We want to sell a carrier that plugs into the hitch receiver of a car or pickup and takes one dirt bike crosswise behind it, for riders who don't want to own a trailer. It has to be rated for a bike of 227 kg (500 lb). Take a full-size one as the pattern: wheelbase 1,475 mm, tyres 695 mm across at the front and 665 at the rear, up to 100 mm wide, front rim 525 mm across inside, handlebars 780 mm wide. The bars must clear a tailgate that stands level with the receiver's mouth. The receiver is the usual 2 inch Class III to SAE J684, so the shank must be 50 to 50.8 mm square over its finish, for a 5/8 inch hitch pin 65 mm in from the mouth.

One person has to load it alone, from either side of the car, with the receiver's centre up to 400 mm off the road and a slope under 30°. Whatever the bike is walked up must then travel on the carrier. Owners hold the bike with two ratchet straps, each pulling up to 2,000 N. If a strap slackens, the front wheel still has to stay put. Nothing may stay bent after one and a half times the bike's weight. Expect potholes, rain and road salt.

We'll make about 4,000 a year and ship them by parcel, so nothing in the carton can be longer than 1.1 m, and the buyer puts it together with ordinary spanners. I'd like it under 25 kg so that one person can lift it. Making it should cost no more than $90, so please keep special parts to a minimum.

The designer's answer:

**What the bike and the road ask**

The heaviest bike, 227 kg, weighs 2,225 N. I work with these cases:

- Each wheel carries 2,225 / 2 = 1,112 N. Two straps pulling 25° off vertical add 0.91 x 2,000 = 1,820 N a wheel, so 2,932 N strapped down.
- Proof load: 1.5 times the rating, 1,669 N a wheel, or 3,489 N with the straps pulled.
- Pothole: 3 g with 0.3 g of forward acceleration, for the shank, because its failure drops the bike. For the track, 3 x 1,112 + 1,820 = 5,156 N a wheel with the straps pulled.

**Layout**

1. **Two rails with open pockets, not a sheet tray.** A 3 mm tray, 177 mm wide with 50 mm sides and 1,930 mm long, weighs about 12 kg and still has nothing to hold the wheels. Four rails weigh 10.1 kg, and each tyre sinks between a cross bolt and an end plate. The rails stand 127 mm apart. The joint bolts' heads and washers narrow that to 109 mm, which still passes a 100 mm tyre.

2. **A track in two halves.** The track is 1,930 mm long, so one piece cannot go in the carton. Each welded half, or cradle, is 986 mm long with its ramp mount.

3. **The track's centre 435 mm behind the receiver's mouth.** Half the handlebar is 390 mm, which leaves 45 mm to the tailgate.

4. **One ramp, stored on the tube behind the track.** It is 950 mm long with the same hook at both ends, and both track ends have a mount. With the receiver at 400 mm, the mount's shelf is 429 mm up, so the slope is asin(429 / 950) = 27°. An 800 mm ramp would give 32°.

**Carrying the overhang**

5. **Hitch tube: 50 mm square, 5 mm wall, S355.** At the mouth, bike and carrier give (2,225 + 289) x 0.435 = 1,094 N m. On a section modulus of about 11,600 mm³ that is 94 MPa. At 3 g it is 283 MPa, and accelerating with the bike's mass 0.6 m up adds about 34, so 317 MPa against a yield of 355. A 4 mm wall would reach about 374.

6. **Cradle rails: 50 x 25 x 2.5 mm, S355.** The weakest section is at the vertical strap bolt's hole, 404 mm inboard of the rear wheel. In a pothole with the straps pulled, each rail sees 5,156 x 0.404 / 2 = 1,040 N m there. A bare rail would reach 355 MPa, which is just its yield. A 6 mm pad of S355, welded on top under the bridge strap's foot, brings it down to about 260. Even with the pad, a 1.5 mm wall would reach about 380 and yield. The ramp carries one wheel at a time, at about 50 MPa, so its rails do have 1.5 mm walls, which saves mass.

**A joint that does not sag**

7. **Cheeks and bridge straps.** Two 5 mm cheeks, notched over the tube, take two M10 bolts from each rail. Bolts alone would not do. With the rail levering over the floor bar's edge, the inner bolt, 60 mm away, would see 2,932 / 2 x 0.677 / 0.060 = 16.5 kN. On one 2.5 mm wall that is 660 MPa of bearing. So an arched 25 x 6 mm strap of S355 over each rail pair ties the cradles together 360 mm out on each side, and presses a spacer down on the rail ends like a shallow truss. A 5 mm strap would see an estimated 208 MPa strapped down, and 208 x 5,156 / 2,932 = 366 in a pothole, too much for S235 or S355. At 6 mm that is 366 x 5 / 6 = 305 of 355. The strap bolts would bear on the rails' bare 2.5 mm top walls at about 440 MPa under the strapped proof load. The pads alone take that at 440 x 2.5 / 6 = 183, and at 271 in a pothole.

8. **No crush tubes in the rails.** Twelve bolted places would each need a welded sleeve, which the cost aim rules out. The M10 bolts therefore carry by bearing, with lock nuts. A full M10 torque would dent the rails, and a buyer without a torque wrench can't judge 15 N m by hand, so the threads end about 0.5 mm under the nuts and stop them. Spring washers keep the joint nuts pressed, because closing the 0.5 mm gap between rail and cheek can use up all the squeeze that the stop allows. Holes are 10.5 mm in rails, pads and straps. They are 11 mm in the cheeks, because a rail seated on the tube and floor bars cannot drop to meet a misplaced hole.

**Holding the wheels**

9. **Tyre bolts.** The front tyre sits between the bolt 480 mm from the centre and the end plate, with that cradle's 595 mm bolt taken out. The rear tyre sits between the other cradle's 595 mm bolt and end plate. The wheels settle about 711 and 764 mm out, 1,475 apart. The thread ends 0.5 mm under the nut, so tightening cannot crush the rails.

10. **Wheel pin.** A 12 mm pin with a hairpin passes through the front wheel above its rim. Its holes are 13 mm above the bolts'. With the tyre settled by 10 mm, the pin's far side is about 249 mm from the axle, inside a rim at 262. At the bolts' height it would be at 262 and touch.

11. **Strap anchors.** A low tab stands in front. The rear plate has to lift its hook holes above the stored ramp, so it is 158 mm tall and 8 mm thick.

**Keeping the ramp quiet and in place**

12. The ramp's rear rail lies between two ears and the rear plate, with 4 mm of play. Its middle rung lies between the ears, and a lock pin crosses 1 mm above the rung's ridge. Angle supports under the track carry the ramp's front rail on rubber sleeves.

**How it is made at 4,000 a year**

- Tubes, angles and flat bar: sawn from stock and drilled in jigs. One angle size serves rungs, hooks and supports, and one outer tube size serves both track and ramp. The pads come from the bridge straps' bar.
- Cheeks, tabs, ears and end plates: laser cut, with no dies to pay for. The ramp mounts get one bend, the bridge straps a shallow arch.
- Tube weldment, cradles, ramp and bridges: MIG welded in jigs, with beads kept off mating faces, then powder coated. The coat takes 0.08 mm a face, so the shank ends at 50.2 mm.
- Wheel pins and tyre bolts: cold headed from the same 12 mm wire, hardened and zinc plated.
- M10 bolts: made likewise from 10 mm wire. Their short threads make them special parts.
- Protectors: moulded in EPDM.
- Bought: all nuts and washers, hairpins, the wire lock pin and a cam-buckle strap for the rear wheel, which lies loose in the carton and isn't in the model yet.

**Order of assembly**

1. Weld and coat the tube frame, cradles, bridges and ramp; coat the supports.
2. Lay both cradles between the cheeks, open ends meeting.
3. Push eight joint bolts out from inside the track; fit spring washers and nuts outside.
4. Lay on the bridges, hold the supports beneath, and fit the four strap bolts.
5. Let the cradles hang to take up the play, then tighten all twelve until their nuts stop.
6. Glue on the protectors.
7. Fit the tyre bolts, wheel pins and hairpins.
8. Lay in the ramp and close the lock pin.

**Check against the brief**

- Shank: not shown yet. 50.2 mm coated is within 50 to 50.8, but stock tube may run 0.5 mm under, so it must be ordered at 49.84 to 50.64 mm.
- Hitch pin: met; a 17 mm hole before coating, for a 15.9 mm pin.
- Bike pattern: met; pockets 1,475 mm apart, 109 mm at the narrowest place.
- Handlebars: met at rest with 45 mm. The shank has no anti-tilt clamp and rocks by its clearance, so this needs a road test.
- Slope and either side: the slope is met, 27°, and so is either side, with a mount at each end and the 595 mm tyre bolt moved to the rear wheel's cradle. But a safe hook is missed. It is held by weight and the lip only, not pinned. A pin through both must hold it during loading. Its holes have to line up at every slope, and it needs a catch that clears the end plate.
- Loading alone: missed as drawn, and to be tested with the new pockets and rungs. The front wheel has to cross 30 mm high rungs near the middle, which takes a push of about 0.44 times its load. The near wheel pin must be in as a rung, so that the wheel doesn't drop into the rear pocket on its way, and must come out again before the rear wheel rolls in. That takes a hand off the bike, so the pockets must be shallower and need no such rung; the wheel pin then moves up, above the rails. The rungs near the middle must make lower steps too: with the rear wheel still on the ramp, the push there is (0.44 + sin 27°) x 1,112 = 994 N. The dips between the ramp's rungs, 165 mm apart, add to that, so those must sit closer too.
- Ramp travels on the carrier: met; it lies on the tube, under the lock pin.
- 227 kg: not fully shown yet, because the tyre bolts, end plates and floor bars still need their sums. Strapped down, the bridge straps see an estimated 208 x 5 / 6 = 173 MPa of 355. Of the parts worked out, the joint bolts govern: they bear at 308 x 2,932 / 3,489 = 259, or 308 if the bridge straps pull less, as below.
- No lasting bend at 1.5 times: missed at the joint, where the sums can't rule out stretched holes. Shank, rails, pads and bridge straps meet it by the sums with straps pulled, to be proved under load. The tyre bolts, end plates and floor bars still need their sums. Shank and rails have margin in bending, the pads see 183 MPa and the bridge straps 173 x 3,489 / 2,932 = 206. The joint bolts come closest. On each rail they take back the bridge strap's pull of 440 x 25 = 11,000 N, half each, and the inner one also takes the levering that the bridge leaves, (3,489 / 2 x 0.677 - 11,000 x 0.078) / 0.060 = 5.4 kN. Together that is 7.7 kN, or 308 MPa of 355 on one 2.5 mm wall. But the bridge strap's pull is an estimate and depends on the play in the holes. If it is only 9,000 N, the levering is (3,489 / 2 x 0.677 - 9,000 x 0.078) / 0.060 = 8.0 kN, and with half the pull the inner bolt takes 9.2 kN, or 367 MPa, which is over yield.
- Potholes: missed by the sums, at the joint. At 3 g the shank holds. With the tie-downs pulled, so do the rails at 260 MPa, the pads at 271 and the bridge straps at 305, all of 355. But the joint bolts would bear on the rails at 308 x 5,156 / 3,489 = 455 MPa, or more if the bridge straps pull less, which may stretch the holes. Pads there would push the cheeks outward and load the floor bars more, so the joint has to be worked out again. The fatigue life of the welds under repeated knocks must be worked out too, first where cheeks and front tab meet the shank; no sum shows it yet.
- Front wheel if a strap slackens: to be tested on a loaded wheel. A deep rear tyre covers its own pin hole, so that wheel relies on straps and gets one of its own: the 25 mm cam-buckle strap in the carton goes round rim and rails.
- Rain and salt: to be tested. The open tube ends are a weak spot, because the powder hardly reaches inside; the tubes must get cavity wax.
- Carton: met; longest piece 986 mm.
- Ordinary spanners: to be tested. They turn every bolt, and the M10 nuts stop about 0.5 mm after they are snug. At the joint, closing the gap between rail and cheek takes up most of that. At the strap bolts all of it can go into the rail, so a trial with a hard pull on the spanner must show that the rail isn't dented. The nuts also need a look before each use.
- Mass: missed, 29.5 kg. The walls of shank and rails cost it. With the 4.1 kg ramp lifted off, 25.3 kg remains, or 24.9 with the wheel pins out too. May it be lifted in two parts, even if the changes take the larger over 25 kg?
- $90: not costed. Stock sections, shared wire and the missing crush tubes serve it; the special M10 bolts work against it. The whole redrawn carrier must be priced before release.

One more trade-off: rolling the front wheel out of its pocket takes a push of about 0.86 times that wheel's load. That is 956 N, and the rear wheel must climb too; the shallower pockets must make it a push for one person.

**Pockets, rungs, joint and hook pin to redraw**

The model that follows has none of these changes yet. All of them hold up release, and so does the answer on mass. The open sums, pricing and tests come after the changes, and hold it up too.

design.py (build123d, millimetres) builds the pieces and their assembly, and ends with product, the parts list, where each made piece names the folder of its shop programs. Its other words: bodies: what moves as one, the first standing still; joins: how the copies of a body hold; joints: a tree, each at 0 in the pose drawn; after: joints that move first; holds_by: the pair that keeps a setting, or hand, or load; loose: taken away before the rest moves; flexible: thin and springy; stops: copies that meet at the end of a range; order: each copy with the way it comes from, and how far; show: about six seconds of the product at work; stands: false if it is held, hung or bolted down; mounted: what a wall, door or bench holds; comes_out: pulls right out; bends: pressed aside as the other moves; carries: the load of its use; yearly: how many are made in a year; spec: the ratings, loads, sizes and flows of such a product; turn: leaves its place by turning.

FILE: design.py
"""Hitch mount motorcycle carrier: a bolted two-piece track across a 2 inch hitch tube, with a stowed ramp."""
import math

from build123d import *


# Stock
PLATE, HEAVY_PLATE = 5, 8
CORNER = 2.5  # eased corners of the plates
ANGLE, ANGLE_WALL = 25, 3  # without the rolled root radius
RAIL_W, RAIL_H, RAIL_R = 25, 50, 3.5
RAIL_WALL, RAMP_WALL = 2.5, 1.5
BAR_W, BAR_T = 25, 6  # bridge straps, and the pads under their feet
FLOOR_BAR_T = 8  # a wheel rolls over it
M10_HOLE, M12_HOLE = 11, 13
CLOSE_HOLE = 10.5  # ISO 273 fine series, where an M10 shank carries the track in shear

# Hitch tube: the shank, 50 to 50.8 over its coat, and the 5/8 inch pin hole for a 2 inch class III receiver, SAE J684
TUBE, TUBE_R, TUBE_LENGTH = 50, 6, 856
TUBE_WALL = 5
TUBE_REAR = -306
HITCH_HOLE, HITCH_HOLE_END = 17, 50
DECK = TUBE  # track and ramp lie on top of the tube

# Track
TRACK_LENGTH, TRACK_GAP = 1930, 127
TRACK_W = TRACK_GAP + 2 * RAIL_W
RAIL_X = (TRACK_GAP + RAIL_W) / 2
RAIL_END = TRACK_LENGTH / 2 - PLATE
RAIL_START = 1  # half the gap between the cradles
RAIL_MID = DECK + RAIL_H / 2
JOINT_PITCH = 55
JOINT_YS = [(k - 1.5) * JOINT_PITCH for k in range(4)]
RUNG_Y, RUNG_RIDGE = 228, 30
STRAP_BOLT_Y = 360
# As drawn, bolts and pins are all rungs. A 21 inch front wheel sinks between the inner bolt and the end plate, with the
# outer bolt out, and is pinned above its rim. The rear wheel, 1475 behind, sits on the other outer bolt and is strapped.
TYRE_BOLT_YS, SPARE_HOLE_Y = (480, 595), 880
WHEEL_PIN_Y, WHEEL_PIN_UP = 745, 13  # the pin's holes lie higher than the bolts'
RAIL_LENGTH = RAIL_END - RAIL_START
WHEEL_HOLES = [(y - RAIL_START, 0) for y in (*TYRE_BOLT_YS, SPARE_HOLE_Y)] + [(WHEEL_PIN_Y - RAIL_START, WHEEL_PIN_UP)]
JOINT_HOLES = [(y - RAIL_START, 0) for y in JOINT_YS[2:]]
STRAP_HOLE = STRAP_BOLT_Y - RAIL_START
END_HOLE = 10
MOUNT_T, MOUNT_BEND, MOUNT_OUT, MOUNT_H, MOUNT_CORNER = 4, 4, 22, 18, 8

# Cheeks and rear plate are measured from the tube's underside, front tab and ears from its top
CHEEK_W, CHEEK_SHOULDER, CHEEK_TOP, CROWN = 205, 140, 150, 50
CHEEK_HIP, CHEEK_TOE, CHEEK_TOE_W, NOTCH_PLAY = 45, 12, 70, 1
CHEEK_GAP = TRACK_W + 1  # room for coat and welding; the bolts spring the open rail ends across it
FLOOR_BAR_Y = 75
TAB_X, TAB_H, REAR_PLATE_H = 298, 32, 158
HOOK_HOLE, HOOK_HOLE_PITCH, HOOK_HOLE_DOWN = 12, 22, 14
EAR_X, EAR_W, EAR_H, EAR_GAP, EAR_CORNER = -252, 50, 60, 37, 6
EAR_HOLE, EAR_HOLE_UP = 7, RUNG_RIDGE + 4  # the lock pin lies 1 above the ridge of the middle rung, so the ramp can't jump

# Bridge straps
STRAP_LENGTH, STRAP_BEND = 760, 30
STRAP_FOOT = 35  # the strap rises right beside the bolt's head, so its pull can't prise the foot up
STRAP_RUN = (STRAP_LENGTH - CROWN) / 2 - STRAP_FOOT
PAD_LENGTH = 50
SPACER_LENGTH = CROWN - 4  # fits between the bends

# Ramp and its supports
RAMP_LENGTH, RAMP_GAP, RAMP_X = 950, 133, -211.5
RAMP_RUNGS, RAMP_PITCH = 5, 165
SUPPORT_LENGTH, SUPPORT_OUT, SUPPORT_GAUGE = 255, 76, 15
SUPPORT_TIP = -TRACK_W / 2 - SUPPORT_OUT
SUPPORT_HOLES = [x - SUPPORT_TIP for x in (-RAIL_X, RAIL_X)]
SLEEVE_LENGTH, SLEEVE_WALL = 50, 2

# Pins and fasteners
PIN_D, PIN_LENGTH, PIN_HEAD, PIN_HEAD_H, PIN_POINT, PIN_EDGE = 12, 200, 20, 4, 1.5, 0.8
PIN_HOLE, PIN_HOLE_END, PIN_ROOT = 3.7, 8, 0.5
CLIP_WIRE, CLIP_LENGTH, CLIP_DROOP, CLIP_PINCH = 3.2, 60, 35, 0.2
CLIP_X = -TRACK_W / 2 - CLIP_WIRE
PIN_FLOAT = CLIP_X + PIN_LENGTH - PIN_HOLE_END - TRACK_W / 2  # between head and rail
LOCK_D, LOCK_LENGTH, LOCK_HEAD, LOCK_EYE = 6, 60, 10, 3
LOCK_WIRE, LOOP_SPAN, LOOP_RISE = 2.2, 60, 30
M10_FLATS, M10_HEAD, M10_NUT = 16, 6.4, 8.4
M12_FLATS, M12_HEAD, M12_NUT = 18, 7.5, 10.8
HEX_CHAMFER = 0.07  # of the width across flats
JOINT_BOLT, STRAP_BOLT, BOLT_POINT = 50, 85, 0.6
JOINT_THREAD, STRAP_THREAD = 15.1, 15.9  # end about 0.5 under the nuts once the parts are coated, and stop them
TYRE_D, TYRE_PITCH, TYRE_BOLT = 12, 1.75, 200
TYRE_THREAD = 21  # ends 0.5 under the nut, which draws the bolt snug and stops before the rails can dent or bow
WASHER_BORE, WASHER, WASHER_T, WIDE_WASHER, WIDE_WASHER_T = 10.5, 20, 2, 30, 2.5
SPRING_WASHER, SPRING_WASHER_T = 18.1, 2.2  # narrow enough to clear the angle's root
TYRE_WASHER, TYRE_WASHER_T = 24, 2.5
SUPPORT_TOP = DECK - WASHER_T  # a washer's thickness down, so that the rubber is level with the tube
STRAP_NUT_Z = SUPPORT_TOP - ANGLE_WALL - SPRING_WASHER_T

ON_BASE = (Align.CENTER, Align.MIN)
UP, DOWN = (Align.CENTER, Align.CENTER, Align.MIN), (Align.CENTER, Align.CENTER, Align.MAX)


def box_tube(w, h, wall, r, length):
    with BuildPart() as tube:
        with BuildSketch(Plane.YZ):
            RectangleRounded(w, h, r)
            RectangleRounded(w - 2 * wall, h - 2 * wall, r - wall, mode=Mode.SUBTRACT)
        extrude(amount=length)
    return tube.part


def angle_bar(length):
    with BuildPart() as bar:
        with BuildSketch(Plane.YZ):
            Rectangle(ANGLE, ANGLE_WALL, align=Align.MIN)
            Rectangle(ANGLE_WALL, ANGLE, align=Align.MIN)
        extrude(amount=length)
    return bar.part


def hook_plate(height, thickness):
    with BuildPart() as plate:
        with BuildSketch() as outline:
            Rectangle(TUBE, height, align=ON_BASE)
            fillet(outline.vertices().group_by(Axis.Y)[-1], CORNER)
            with Locations((0, height - HOOK_HOLE_DOWN)), GridLocations(HOOK_HOLE_PITCH, 0, 2, 1):
                Circle(HOOK_HOLE / 2, mode=Mode.SUBTRACT)
        extrude(amount=thickness)
    return plate.part


def make_hitch_tube():
    with BuildPart() as tube:
        add(box_tube(TUBE, TUBE, TUBE_WALL, TUBE_R, TUBE_LENGTH))
        with Locations(Plane.XZ), Locations((TUBE_LENGTH - HITCH_HOLE_END, 0)):
            Hole(HITCH_HOLE / 2)
    return tube.part


def make_cheek():
    notch = (TUBE + NOTCH_PLAY) / 2
    side = [(notch, TUBE), (notch, CHEEK_TOE), (CHEEK_TOE_W / 2, CHEEK_TOE), (CHEEK_W / 2, CHEEK_HIP),
            (CHEEK_W / 2, CHEEK_SHOULDER), (CROWN / 2, CHEEK_TOP)]
    with BuildPart() as cheek:
        with BuildSketch() as outline:
            Polygon(*side, *[(-x, y) for x, y in reversed(side)], align=None)
            fillet(outline.vertices().filter_by_position(Axis.Y, 0, CHEEK_SHOULDER), CORNER)
            fillet(outline.vertices().group_by(Axis.Y)[-1], STRAP_BEND)
            with Locations([(y, RAIL_MID) for y in JOINT_YS]):
                Circle(M10_HOLE / 2, mode=Mode.SUBTRACT)  # room for the coat and the welded seat under the rails
        extrude(amount=PLATE)
    return cheek.part


def make_floor_bar():
    with BuildPart() as bar:
        Box(CHEEK_GAP, BAR_W, FLOOR_BAR_T)
    return bar.part


def make_front_tab():
    return hook_plate(TAB_H, PLATE)


def make_rear_plate():
    return hook_plate(REAR_PLATE_H, HEAVY_PLATE)


def make_ramp_ear():
    with BuildPart() as ear:
        with BuildSketch() as outline:
            Rectangle(EAR_W, EAR_H, align=ON_BASE)
            fillet(outline.vertices().group_by(Axis.Y)[-1], EAR_CORNER)
            with Locations((0, EAR_HOLE_UP)):
                Circle(EAR_HOLE / 2, mode=Mode.SUBTRACT)
        extrude(amount=PLATE)
    return ear.part


def make_cradle_rail():
    with BuildPart() as rail:
        add(box_tube(RAIL_W, RAIL_H, RAIL_WALL, RAIL_R, RAIL_LENGTH))
        with Locations(Plane.XZ), Locations(WHEEL_HOLES):
            Hole(M12_HOLE / 2)
        with Locations(Plane.XZ), Locations(JOINT_HOLES):
            Hole(CLOSE_HOLE / 2)
        with Locations((STRAP_HOLE, 0)):
            Hole(CLOSE_HOLE / 2)
    return rail.part


def make_rail_pad():
    """Thickens the rail's top wall at the strap bolt."""
    with BuildPart() as pad:
        Box(BAR_W, PAD_LENGTH, BAR_T, align=UP)
        Hole(CLOSE_HOLE / 2)
    return pad.part


def make_cradle_rung():
    return angle_bar(TRACK_GAP)


def make_end_plate():
    with BuildPart() as plate:
        with BuildSketch():
            RectangleRounded(TRACK_W, RAIL_H, RAIL_R)
            Circle(END_HOLE / 2, mode=Mode.SUBTRACT)
        extrude(amount=PLATE)
    return plate.part


def make_ramp_mount():
    """A shelf with an upturned lip; the ramp's hook drops in behind the lip."""
    with BuildPart() as mount:
        with BuildSketch(Plane.YZ) as section:
            Rectangle(MOUNT_OUT, MOUNT_H, align=Align.MIN)
            with Locations((0, MOUNT_T)):
                Rectangle(MOUNT_OUT - MOUNT_T, MOUNT_H, align=Align.MIN, mode=Mode.SUBTRACT)
            fillet(section.vertices().sort_by_distance((MOUNT_OUT - MOUNT_T, MOUNT_T))[0], MOUNT_BEND)
            fillet(section.vertices().sort_by_distance((MOUNT_OUT, 0))[0], MOUNT_BEND + MOUNT_T)
        extrude(amount=TRACK_GAP / 2, both=True)
        fillet(mount.edges().filter_by(Axis.Y).group_by(Axis.Z)[-1], MOUNT_CORNER)
    return mount.part


def make_bridge_strap():
    side = [(CROWN / 2, RAIL_H - BAR_T), (CROWN / 2 + STRAP_RUN, 0), (STRAP_LENGTH / 2, 0)]  # the feet lie on the pads
    with BuildPart() as strap:
        with BuildLine(Plane.XZ.shift_origin((0, 0, BAR_T / 2))) as path:
            FilletPolyline(*[(-x, z) for x, z in reversed(side)], *side, radius=STRAP_BEND)
        with BuildSketch(Plane.YZ.offset(-STRAP_LENGTH / 2)):
            Rectangle(BAR_W, BAR_T, align=ON_BASE)
        sweep(path=path.line)
        with GridLocations(2 * STRAP_BOLT_Y, 0, 2, 1):
            Hole(CLOSE_HOLE / 2)
    return strap.part


def make_strap_spacer():
    return box_tube(RAIL_W, RAIL_H, RAIL_WALL, RAIL_R, SPACER_LENGTH)


def make_ramp_support():
    with BuildPart() as support:
        add(angle_bar(SUPPORT_LENGTH))
        with Locations(Plane.XZ), Locations([(x, SUPPORT_GAUGE) for x in SUPPORT_HOLES]):
            Hole(M10_HOLE / 2)
    return support.part


def make_protector():
    """A rubber sleeve, closed at one end, for the tip of a ramp support."""
    with BuildPart() as sleeve:
        with BuildSketch(Plane.YZ.offset(-SLEEVE_WALL)):
            Rectangle(ANGLE, ANGLE_WALL, align=Align.MIN)
            Rectangle(ANGLE_WALL, ANGLE, align=Align.MIN)
            offset(amount=SLEEVE_WALL)
        extrude(amount=SLEEVE_LENGTH + SLEEVE_WALL)
        add(angle_bar(SLEEVE_LENGTH), mode=Mode.SUBTRACT)
    return sleeve.part


def make_ramp_rail():
    return box_tube(RAIL_W, RAIL_H, RAMP_WALL, RAIL_R, RAMP_LENGTH)


def make_ramp_rung():
    """Ridge up it is a rung; with one leg down, at either end of the ramp, it is the hook."""
    return angle_bar(RAMP_GAP)


def make_wheel_pin():
    with BuildPart() as pin:
        Cylinder(PIN_D / 2, PIN_LENGTH, align=DOWN)
        chamfer(pin.edges().sort_by(Axis.Z)[0], PIN_POINT)
        Cylinder(PIN_HEAD / 2, PIN_HEAD_H, align=UP)
        chamfer(pin.edges().sort_by(Axis.Z)[-1], PIN_EDGE)
        fillet(pin.edges().filter_by_position(Axis.Z, 0, 0).sort_by(SortBy.RADIUS)[0], PIN_ROOT)
        with Locations(Plane.YZ), Locations((0, PIN_HOLE_END - PIN_LENGTH)):
            Hole(PIN_HOLE / 2)
    return pin.part


def make_hairpin():
    """DIN 11024 R-clip: the straight leg lies in the cross hole, the waved leg grips the pin."""
    grip, loop, bend, y = (PIN_D + CLIP_WIRE) / 2 - CLIP_PINCH, 2.4 * CLIP_WIRE, 2 * CLIP_WIRE, 3.2 * CLIP_WIRE
    x = math.sqrt((grip + bend) ** 2 - y ** 2)
    back = -x - math.sqrt((bend + loop) ** 2 - (y - loop) ** 2)
    f, g = loop / (loop + bend), grip / (grip + bend)
    tip = CLIP_LENGTH + back - loop - CLIP_WIRE / 2
    with BuildPart() as clip:
        with BuildLine() as wire:
            Line((tip, 0), (back, 0))
            a = TangentArc((back, 0), (back + f * (-x - back), loop + f * (y - loop)), tangent=(-1, 0))
            b = TangentArc(a @ 1, (-g * x, g * y), tangent=a % 1)
            c = TangentArc(b @ 1, (g * x, g * y), tangent=b % 1)
            JernArc(c @ 1, c % 1, bend, 100)  # lead-in
        with BuildSketch(Plane.YZ.offset(tip)):
            Circle(CLIP_WIRE / 2)
        sweep(path=wire.line)
    return clip.part


def make_lock_pin():
    with BuildPart() as pin:
        with BuildSketch(Plane.XZ):
            Circle(LOCK_D / 2)
        extrude(amount=LOCK_LENGTH)
        chamfer(pin.edges().sort_by(Axis.Y)[0], PIN_EDGE)
        with BuildSketch(Plane.XZ):
            SlotOverall(LOCK_HEAD, LOCK_D, rotation=90)
        extrude(amount=-LOCK_HEAD)
        with Locations(Plane.YZ), Locations((LOCK_HEAD / 2, 0)):
            Hole(LOCK_EYE / 2)
    return pin.part


def make_lock_loop():
    """Spring wire, hooked through the lock pin's head; its eye springs over the pin's tip."""
    w, head = (EAR_HOLE + LOCK_WIRE) / 2, LOCK_HEAD / 2
    tip = head - LOOP_SPAN
    with BuildPart() as loop:
        with BuildLine() as wire:
            FilletPolyline((-w, head, LOCK_D), (-w, head, 0), (w, head, 0), (w, head, LOOP_RISE), radius=0.8 * LOCK_WIRE)
            TangentArc((w, head, LOOP_RISE), (w, tip, LOOP_RISE), tangent=(0, 0, 1))
            Line((w, tip, LOOP_RISE), (w, tip, 0))
            TangentArc((w, tip, 0), (0, tip, w), tangent=(0, 0, -1))
        with BuildSketch(Plane((-w, head, LOCK_D))):
            Circle(LOCK_WIRE / 2)
        sweep(path=wire.line)
    return loop.part


def hexagon(flats, height):
    with BuildPart() as head:
        Cylinder(flats / math.sqrt(3), height, align=UP)
        chamfer(head.edges().filter_by(GeomType.CIRCLE), HEX_CHAMFER * flats)
        with BuildSketch():
            RegularPolygon(flats / 2, 6, major_radius=False)
        extrude(amount=height, mode=Mode.INTERSECT)
    return head.part


def make_bolt(d, length, flats, head):
    with BuildPart() as bolt:
        Cylinder(d / 2, length, align=DOWN)
        chamfer(bolt.edges().sort_by(Axis.Z)[0], BOLT_POINT)
        add(hexagon(flats, head))
    return bolt.part


def make_joint_bolt():
    return make_bolt(10, JOINT_BOLT, M10_FLATS, M10_HEAD)


def make_strap_bolt():
    return make_bolt(10, STRAP_BOLT, M10_FLATS, M10_HEAD)


def make_tyre_bolt():
    with BuildPart() as bolt:
        add(make_bolt(TYRE_D, TYRE_BOLT, M12_FLATS, M12_HEAD))
        fillet(bolt.edges().filter_by(GeomType.CIRCLE).filter_by_position(Axis.Z, 0, 0).sort_by(SortBy.RADIUS)[0], PIN_ROOT)
    return bolt.part


def make_lock_nut(d, flats, height):
    with BuildPart() as nut:
        add(hexagon(flats, height))
        with Locations((0, 0, height)):
            Cone(0.47 * flats, 0.4 * flats, 0.3 * d, align=UP)
        Hole(d / 2)
    return nut.part


def make_washer(d, thickness, bore=WASHER_BORE):
    with BuildPart() as washer:
        Cylinder(d / 2, thickness, align=UP)
        Hole(bore / 2)
    return washer.part


def facing(x, y, z, way=1):
    """A place whose z axis runs along the hitch tube, forward (1) or rearward (-1)."""
    return Plane((x, y, z), x_dir=(0, way, 0), z_dir=(way, 0, 0)).location


SIDES = (1, -1)
ENDS = (Rot(0, 0, 0), Rot(0, 0, 180))
ALONG_Y, RIDGE_UP, LEG_DOWN = Rot(0, 0, 90), Rot(-135, 0, 0), Rot(-90, 0, 0)
RAMP = Pos(RAMP_X, 0, DECK)
JOINT_PLACES = [(s, y) for s in SIDES for y in JOINT_YS]
STRAP_PLACES = [(s * RAIL_X, e * STRAP_BOLT_Y) for e in SIDES for s in SIDES]
TYRE_YS = [e * y for e in SIDES for y in TYRE_BOLT_YS]
SUPPORTS = [Pos(SUPPORT_TIP, e * STRAP_BOLT_Y - SUPPORT_GAUGE, SUPPORT_TOP) * LEG_DOWN for e in SIDES]
LOCK = Pos(EAR_X, EAR_GAP / 2 + PLATE, DECK + EAR_HOLE_UP)
CLIPS = [facing(CLIP_X, e * WHEEL_PIN_Y, RAIL_MID + WHEEL_PIN_UP) * Rot(0, 0, CLIP_DROOP) for e in SIDES]

if __name__ == "__main__":
    cheek, floor_bar, ear, pad = make_cheek(), make_floor_bar(), make_ramp_ear(), make_rail_pad()
    rail, rung, end_plate, mount = make_cradle_rail(), make_cradle_rung(), make_end_plate(), make_ramp_mount()
    strap, spacer, support, protector = make_bridge_strap(), make_strap_spacer(), make_ramp_support(), make_protector()
    ramp_rail, ramp_rung, wheel_pin, hairpin = make_ramp_rail(), make_ramp_rung(), make_wheel_pin(), make_hairpin()
    joint_bolt, strap_bolt = make_joint_bolt(), make_strap_bolt()
    tyre_bolt, tyre_washer = make_tyre_bolt(), make_washer(TYRE_WASHER, TYRE_WASHER_T, M12_HOLE)
    nut, tyre_nut = make_lock_nut(10, M10_FLATS, M10_NUT), make_lock_nut(TYRE_D, M12_FLATS, M12_NUT)
    washer, wide_washer = make_washer(WASHER, WASHER_T), make_washer(WIDE_WASHER, WIDE_WASHER_T)
    spring_washer = make_washer(SPRING_WASHER, SPRING_WASHER_T)  # pressed flat and without its split
    assembly = Compound(children=[
        Pos(TUBE_REAR, 0, TUBE / 2) * make_hitch_tube(),  # Hitch tube-1
        *[facing(s * CHEEK_GAP / 2, 0, 0, s) * cheek for s in SIDES],  # Cheek
        *[Pos(0, e * FLOOR_BAR_Y, DECK - FLOOR_BAR_T / 2) * floor_bar for e in SIDES],  # Floor bar
        facing(TAB_X, 0, DECK) * make_front_tab(),  # Front tab-1
        facing(TUBE_REAR, 0, 0, -1) * make_rear_plate(),  # Rear plate-1
        *[Pos(EAR_X, 0, DECK) * end * Plane.XZ.offset(EAR_GAP / 2).location * ear for end in ENDS],  # Ramp ear
        *[end * Pos(s * RAIL_X, RAIL_START, RAIL_MID) * ALONG_Y * rail for end in ENDS for s in SIDES],  # Cradle rail
        *[end * Pos(s * RAIL_X, STRAP_BOLT_Y, DECK + RAIL_H) * pad for end in ENDS for s in SIDES],  # Rail pad
        *[end * Pos(-TRACK_GAP / 2, RUNG_Y, DECK + RUNG_RIDGE) * RIDGE_UP * rung for end in ENDS],  # Cradle rung
        *[end * Pos(0, RAIL_END, RAIL_MID) * LEG_DOWN * end_plate for end in ENDS],  # End plate

        *[end * Pos(0, TRACK_LENGTH / 2, DECK) * mount for end in ENDS],  # Ramp mount
        *[Pos(s * RAIL_X, 0, DECK + RAIL_H + BAR_T) * ALONG_Y * strap for s in SIDES],  # Bridge strap
        *[Pos(s * RAIL_X, -SPACER_LENGTH / 2, RAIL_MID + RAIL_H) * ALONG_Y * spacer for s in SIDES],  # Strap spacer
        *[place * support for place in SUPPORTS],  # Ramp support
        *[place * protector for place in SUPPORTS],  # Protector
        *[RAMP * Pos(s * (RAMP_GAP + RAIL_W) / 2, -RAMP_LENGTH / 2, RAIL_H / 2) * ALONG_Y * ramp_rail for s in SIDES],  # Ramp rail
        *[RAMP * Pos(-RAMP_GAP / 2, (k - RAMP_RUNGS // 2) * RAMP_PITCH, RUNG_RIDGE) * RIDGE_UP * ramp_rung for k in range(RAMP_RUNGS)],  # Ramp rung
        *[RAMP * end * Pos(-RAMP_GAP / 2, -RAMP_LENGTH / 2, ANGLE) * LEG_DOWN * ramp_rung for end in ENDS],  # Ramp hook
        *[facing(s * TRACK_GAP / 2, y, RAIL_MID, -s) * wide_washer for s, y in JOINT_PLACES],  # Wide washer
        *[facing(s * (TRACK_GAP / 2 - WIDE_WASHER_T), y, RAIL_MID, -s) * joint_bolt for s, y in JOINT_PLACES],  # Joint bolt
        *[facing(s * (CHEEK_GAP / 2 + PLATE), y, RAIL_MID, s) * spring_washer for s, y in JOINT_PLACES],  # Joint spring washer
        *[facing(s * (CHEEK_GAP / 2 + PLATE + SPRING_WASHER_T), y, RAIL_MID, s) * nut for s, y in JOINT_PLACES],  # Joint nut
        *[Pos(x, y, DECK + RAIL_H + 2 * BAR_T) * strap_bolt for x, y in STRAP_PLACES],  # Strap bolt
        *[Pos(x, y, SUPPORT_TOP) * washer for x, y in STRAP_PLACES],  # Washer
        *[Pos(x, y, STRAP_NUT_Z) * spring_washer for x, y in STRAP_PLACES],  # Spring washer
        *[Pos(x, y, STRAP_NUT_Z) * Rot(180, 0, 0) * nut for x, y in STRAP_PLACES],  # Strap nut
        *[facing(TRACK_W / 2, y, RAIL_MID) * tyre_washer for y in TYRE_YS],  # Tyre washer
        *[facing(TRACK_W / 2 + TYRE_WASHER_T, y, RAIL_MID) * tyre_bolt for y in TYRE_YS],  # Tyre bolt
        *[facing(-TRACK_W / 2, y, RAIL_MID, -1) * tyre_nut for y in TYRE_YS],  # Tyre nut
        *[place * Pos(0, 0, PIN_LENGTH - PIN_HOLE_END) * wheel_pin for place in CLIPS],  # Wheel pin
        *[place * hairpin for place in CLIPS],  # Hairpin
        LOCK * make_lock_pin(),  # Lock pin-1
        LOCK * make_lock_loop(),  # Lock loop-1
    ])


def copies(name, *numbers):
    return [f"{name}-{n}" for n in numbers]


def put(names, way, travel):
    return {"put": names, "from": way, "travel": travel}


def black(folder, material="mild steel S235"):
    return {"folder": folder, "material": material, "finish": "black paint"}  # black powder coat


def thread(male, d, pitch, start, end):
    return [{"male": male, "d": d, "pitch": pitch, "from": [0, 0, start], "to": [0, 0, end]}]

def m10_bolt(folder, length, threaded):
    return {"folder": folder, **BOLT_STEEL, "threads": thread(True, 10, 1.5, threaded - length, -length)}


def lock_nut(d, pitch, height, grams):
    return {"bought": f"nylon-insert lock nut ISO 7040 M{d}, class 8, zinc-plated", **BOLT_STEEL, "grams": grams,
            "threads": thread(False, d, pitch, 0, height)}


def cradle(n):
    """The welding steps of one cradle."""
    s = SIDES[n - 1]
    return {"group": f"cradle {n}", "steps": [
        {"put": [f"Cradle rail-{2 * n - 1}"]}, put([f"Cradle rung-{n}"], [-s, 0, 0], 30), put([f"Cradle rail-{2 * n}"], [-s, 0, 0], 30),
        put([f"End plate-{n}"], [0, s, 0], 30), put([f"Ramp mount-{n}"], [0, s, 0], 30),
        put(copies("Rail pad", 2 * n - 1, 2 * n), ABOVE, 30)]}


S355 = "structural steel S355"
BOLT_STEEL = {"material": "bolt steel 23MnB4", "finish": "zinc steel"}
RATING, STRAP_PULL, KNOCK = 2225, 2000, 400  # newtons
PULL_IN, PULL_UP = 0.42, 0.91  # a tie-down's direction
STRAPPED_WHEEL = RATING / 2 + PULL_UP * STRAP_PULL
FORWARD, REARWARD, ABOVE, BELOW = [1, 0, 0], [-1, 0, 0], [0, 0, 1], [0, 0, -1]
CLIP_PULL = [0, -math.cos(math.radians(CLIP_DROOP)), -math.sin(math.radians(CLIP_DROOP))]
RAMP_BARS = copies("Ramp rung", *range(1, RAMP_RUNGS + 1)) + copies("Ramp hook", 1, 2)
LOCK_UNIT = {"bought": "wire lock pin 6 x 50, round loop, zinc-plated", "finish": "zinc steel"}
CLIP_OFF, LOOP_OPEN, LOCK_OUT = 90, 90, 70

# Loading: the ramp is lifted out, carried half round, and set down with its hook behind the lip and its foot on the road
RAMP_LIFT = 300
SLOPE = math.radians(25)  # the road is 400 below the track, so the ramp's foot goes below z = 0
HOOK_STOWED = Vector(RAMP_X, ANGLE_WALL - RAMP_LENGTH / 2, DECK)
HOOK_SET = Vector(0, MOUNT_T - MOUNT_OUT - TRACK_LENGTH / 2 + (MOUNT_H - MOUNT_T) * math.tan(SLOPE), DECK + MOUNT_T)
SWING_AXIS = Vector(0, -math.sin(SLOPE / 2), math.cos(SLOPE / 2))
RAMP_HOOKED = (HOOK_SET - HOOK_STOWED).dot(SWING_AXIS) / SWING_AXIS.Z
SWING_AT = (HOOK_STOWED + HOOK_SET - (0, 0, RAMP_HOOKED)) / 2

product = {
    "name": "Hitch mount motorcycle carrier",
    "yearly": 4000,
    "pieces": {
        "Hitch tube": black("hitch_tube", S355),
        "Cheek": black("cheek"), "Floor bar": black("floor_bar", S355), "Front tab": black("front_tab"),
        "Rear plate": black("rear_plate", S355), "Ramp ear": black("ramp_ear"),
        "Cradle rail": black("cradle_rail", S355), "Rail pad": black("rail_pad", S355), "Cradle rung": black("cradle_rung"),
        "End plate": black("end_plate"), "Ramp mount": black("ramp_mount"),
        "Bridge strap": black("bridge_strap", S355), "Strap spacer": black("strap_spacer", S355),
        "Ramp support": black("ramp_support"),
        "Ramp rail": black("ramp_rail", S355), "Ramp rung": black("ramp_rung"), "Ramp hook": black("ramp_rung"),
        "Protector": {"folder": "protector", "material": "rubber EPDM", "finish": "black rubber"},
        "Wheel pin": {"folder": "wheel_pin", **BOLT_STEEL},
        "Tyre bolt": {"folder": "tyre_bolt", **BOLT_STEEL, "threads": thread(True, TYRE_D, TYRE_PITCH, TYRE_THREAD - TYRE_BOLT, -TYRE_BOLT)},
        "Tyre nut": lock_nut(TYRE_D, TYRE_PITCH, M12_NUT, 19),
        # The M10 bolts carry by bearing, not by friction: their nuts run to the threads' end, with the cradles hanging on them
        "Joint bolt": m10_bolt("joint_bolt", JOINT_BOLT, JOINT_THREAD), "Joint nut": lock_nut(10, 1.5, M10_NUT, 12),
        "Strap bolt": m10_bolt("strap_bolt", STRAP_BOLT, STRAP_THREAD), "Strap nut": lock_nut(10, 1.5, M10_NUT, 12),
        "Washer": {"bought": "ISO7089 M10"}, "Tyre washer": {"bought": "ISO7089 M12"},
        **{name: {"bought": "spring lock washer M10, DIN 127 B, 10.2 x 18.1 x 2.2", "material": "spring steel", "finish": "zinc steel", "grams": 2.6}
           for name in ("Spring washer", "Joint spring washer")},
        "Wide washer": {"bought": "large or penny washer ISO7093 M10, 30 x 2.5, zinc steel", "material": "mild steel", "finish": "zinc steel", "grams": 12},
        "Hairpin": {"bought": "R-clip 3.2 mm, for 12 to 16 mm pin, DIN11024, zinc-plated", "material": "spring steel", "finish": "zinc steel", "grams": 9, "flexible": True},
        "Lock pin": {**LOCK_UNIT, "material": "mild steel", "grams": 16},
        "Lock loop": {**LOCK_UNIT, "material": "spring steel", "grams": 5, "flexible": True},
    },
    "bodies": {
        "frame": [], "ramp": copies("Ramp rail", 1, 2) + RAMP_BARS, "lock pin": ["Lock pin-1"], "lock loop": ["Lock loop-1"],
        **{f"wheel pin {n}": [f"Wheel pin-{n}"] for n in (1, 2)}, **{f"hairpin {n}": [f"Hairpin-{n}"] for n in (1, 2)},
    },
    "joins": [  # MIG welds, laid on the sides that nothing seats against
        *[[c, "Hitch tube-1", "weld"] for c in copies("Cheek", 1, 2) + copies("Ramp ear", 1, 2) + ["Front tab-1", "Rear plate-1"]],
        *[[bar, c, "weld"] for bar in copies("Floor bar", 1, 2) for c in copies("Cheek", 1, 2)],
        *[[f"{name}-{n}", c, "weld"] for n in (1, 2) for name in ("Cradle rung", "End plate") for c in copies("Cradle rail", 2 * n - 1, 2 * n)],
        *[[f"Ramp mount-{n}", f"End plate-{n}", "weld"] for n in (1, 2)],
        *[[f"Rail pad-{n}", f"Cradle rail-{n}", "weld"] for n in (1, 2, 3, 4)],
        *[[f"Strap spacer-{n}", f"Bridge strap-{n}", "weld"] for n in (1, 2)],
        *[[bar, c, "weld"] for bar in RAMP_BARS for c in copies("Ramp rail", 1, 2)],
        *[[f"Protector-{n}", f"Ramp support-{n}", "glue"] for n in (1, 2)],
    ],
    "joints": [  # the round pins also turn in their holes, and a wheel pin can go into any free hole
        *[{"name": f"hairpin {n}", "type": "slide", "on": f"wheel pin {n}", "moves": f"hairpin {n}", "at": list(place.position), "axis": CLIP_PULL,
           "range": [0, CLIP_OFF], "comes_out": True, "holds_by": [f"Hairpin-{n}", f"Wheel pin-{n}"]} for n, place in enumerate(CLIPS, 1)],
        *[{"name": f"wheel pin {n}", "type": "slide", "on": "frame", "moves": f"wheel pin {n}", "at": list(place.position), "axis": FORWARD,
           "range": [-PIN_FLOAT, PIN_LENGTH], "comes_out": True, "after": {f"hairpin {n}": CLIP_OFF}} for n, place in enumerate(CLIPS, 1)],
        {"name": "loop", "type": "hinge", "on": "lock pin", "moves": "lock loop", "at": list(LOCK.position + (0, LOCK_HEAD / 2, 0)), "axis": REARWARD,
         "range": [0, 180], "holds_by": ["Lock loop-1", "Lock pin-1"]},
        {"name": "lock pin", "type": "slide", "on": "frame", "moves": "lock pin", "at": list(LOCK.position), "axis": [0, 1, 0],
         "range": [0, LOCK_OUT], "comes_out": True, "after": {"loop": LOOP_OPEN}},
        # Unpinned, the ramp is carried freely to either end
        {"name": "ramp", "type": "turn-slide", "on": "frame", "moves": "ramp", "at": list(SWING_AT), "axis": ABOVE, "about": list(SWING_AXIS),
         "range": {"slide": [0, RAMP_LIFT], "turn": [0, 180]}, "loose": True, "after": {"loop": LOOP_OPEN, "lock pin": LOCK_OUT, "ramp.slide": RAMP_LIFT}},
    ],
    "stops": [{"joint": f"wheel pin {n}", "at": -PIN_FLOAT, "between": [f"Wheel pin-{n}", f"Cradle rail-{rail}"]} for n, rail in ((1, 1), (2, 4))],
    "bends": [["Hairpin-1", "Wheel pin-1"], ["Hairpin-2", "Wheel pin-2"], ["Lock loop-1", "Lock pin-1"]],
    "order": [
        {"put": ["Hitch tube-1"]}, put(copies("Cheek", 1, 2), ABOVE, 60), put(copies("Floor bar", 1, 2), ABOVE, 120),
        put(copies("Ramp ear", 1, 2) + ["Front tab-1"], ABOVE, 30), put(["Rear plate-1"], REARWARD, 30),
        cradle(1), cradle(2),
        *[{"group": f"bridge {n}", "steps": [{"put": [f"Bridge strap-{n}"]}, put([f"Strap spacer-{n}"], BELOW, 60)]} for n in (1, 2)],
        {"group": "ramp", "steps": [{"put": ["Ramp rail-1"]}, put(RAMP_BARS, REARWARD, 30), put(["Ramp rail-2"], REARWARD, 30)]},
        # The weldments are powder coated here, before any rubber or lock nut goes on
        put(["@cradle 1"], ABOVE, 120), put(["@cradle 2"], ABOVE, 120),
        *[step for first, inside, outside in ((1, REARWARD, FORWARD), (5, FORWARD, REARWARD)) for step in (
            put(copies("Wide washer", *range(first, first + 4)), inside, 20), put(copies("Joint bolt", *range(first, first + 4)), inside, 60),
            put(copies("Joint spring washer", *range(first, first + 4)), outside, 25),
            put(copies("Joint nut", *range(first, first + 4)), outside, 25))],
        put(["@bridge 1"], ABOVE, 60), put(["@bridge 2"], ABOVE, 60),
        put(copies("Strap bolt", 1, 2, 3, 4), ABOVE, 90), put(copies("Washer", 1, 2, 3, 4), BELOW, 30), put(copies("Ramp support", 1, 2), BELOW, 30),
        put(copies("Spring washer", 1, 2, 3, 4), BELOW, 30), put(copies("Strap nut", 1, 2, 3, 4), BELOW, 30), put(copies("Protector", 1, 2), REARWARD, 60),
        put(copies("Tyre washer", 1, 2, 3, 4), FORWARD, 20), put(copies("Tyre bolt", 1, 2, 3, 4), FORWARD, 220), put(copies("Tyre nut", 1, 2, 3, 4), REARWARD, 25),
        put(copies("Wheel pin", 1, 2), FORWARD, 210), put(copies("Hairpin", 1, 2), CLIP_PULL, CLIP_LENGTH),
        put(["@ramp"], ABOVE, 130), put(["Lock pin-1", "Lock loop-1"], [0, 1, 0], LOCK_OUT),
    ],
    "show": [
        {"move": {"loop": LOOP_OPEN, "hairpin 1": CLIP_OFF, "hairpin 2": CLIP_OFF}, "seconds": 1},
        {"move": {"lock pin": LOCK_OUT, "wheel pin 1": PIN_LENGTH, "wheel pin 2": PIN_LENGTH}, "seconds": 1},
        {"move": {"ramp.slide": RAMP_LIFT}, "seconds": 0.8}, {"move": {"ramp.turn": 180}, "seconds": 1.6}, {"move": {"ramp.slide": RAMP_HOOKED}, "seconds": 0.8},
        {"move": {"wheel pin 1": 0, "wheel pin 2": 0}, "seconds": 0.8}, {"move": {"hairpin 1": 0, "hairpin 2": 0}, "seconds": 0.5},
    ],
    "carries": [{"on": copies("Tyre bolt", 1, 4) + copies("End plate", 1, 2), "newtons": RATING}],
    "stands": False,
    "mounted": ["Hitch tube-1"],  # the vehicle's receiver and hitch pin hold only its front 115
    "spec": {"size": [None, TRACK_LENGTH + 2 * MOUNT_OUT, None], "loads": [  # one wheel of a 227 kg load, the pull of a ratchet strap, and a knock
        *[{"on": c, "newtons": RATING / 2, "way": BELOW} for c in ("Ramp rung-3", "Tyre bolt-2", "Wheel pin-1", "Cradle rung-1", "Floor bar-1")],
        *[{"on": c, "newtons": STRAPPED_WHEEL / 2, "way": BELOW} for c in ("Tyre bolt-1", "End plate-1")],
        {"on": "Ramp mount-2", "newtons": RATING / 2, "way": BELOW, "at": list(HOOK_SET)},
        {"on": "Ramp support-1", "newtons": RATING / 2, "way": BELOW, "at": [0, STRAP_BOLT_Y, SUPPORT_TOP]},
        {"on": "Ramp ear-1", "newtons": KNOCK, "way": [0, 1, 0]},
        {"on": "Rear plate-1", "newtons": STRAP_PULL, "way": [PULL_IN, 0, PULL_UP], "at": [TUBE_REAR, 0, REAR_PLATE_H - HOOK_HOLE_DOWN]},
        {"on": "Front tab-1", "newtons": STRAP_PULL, "way": [-PULL_IN, 0, PULL_UP]}]},
}
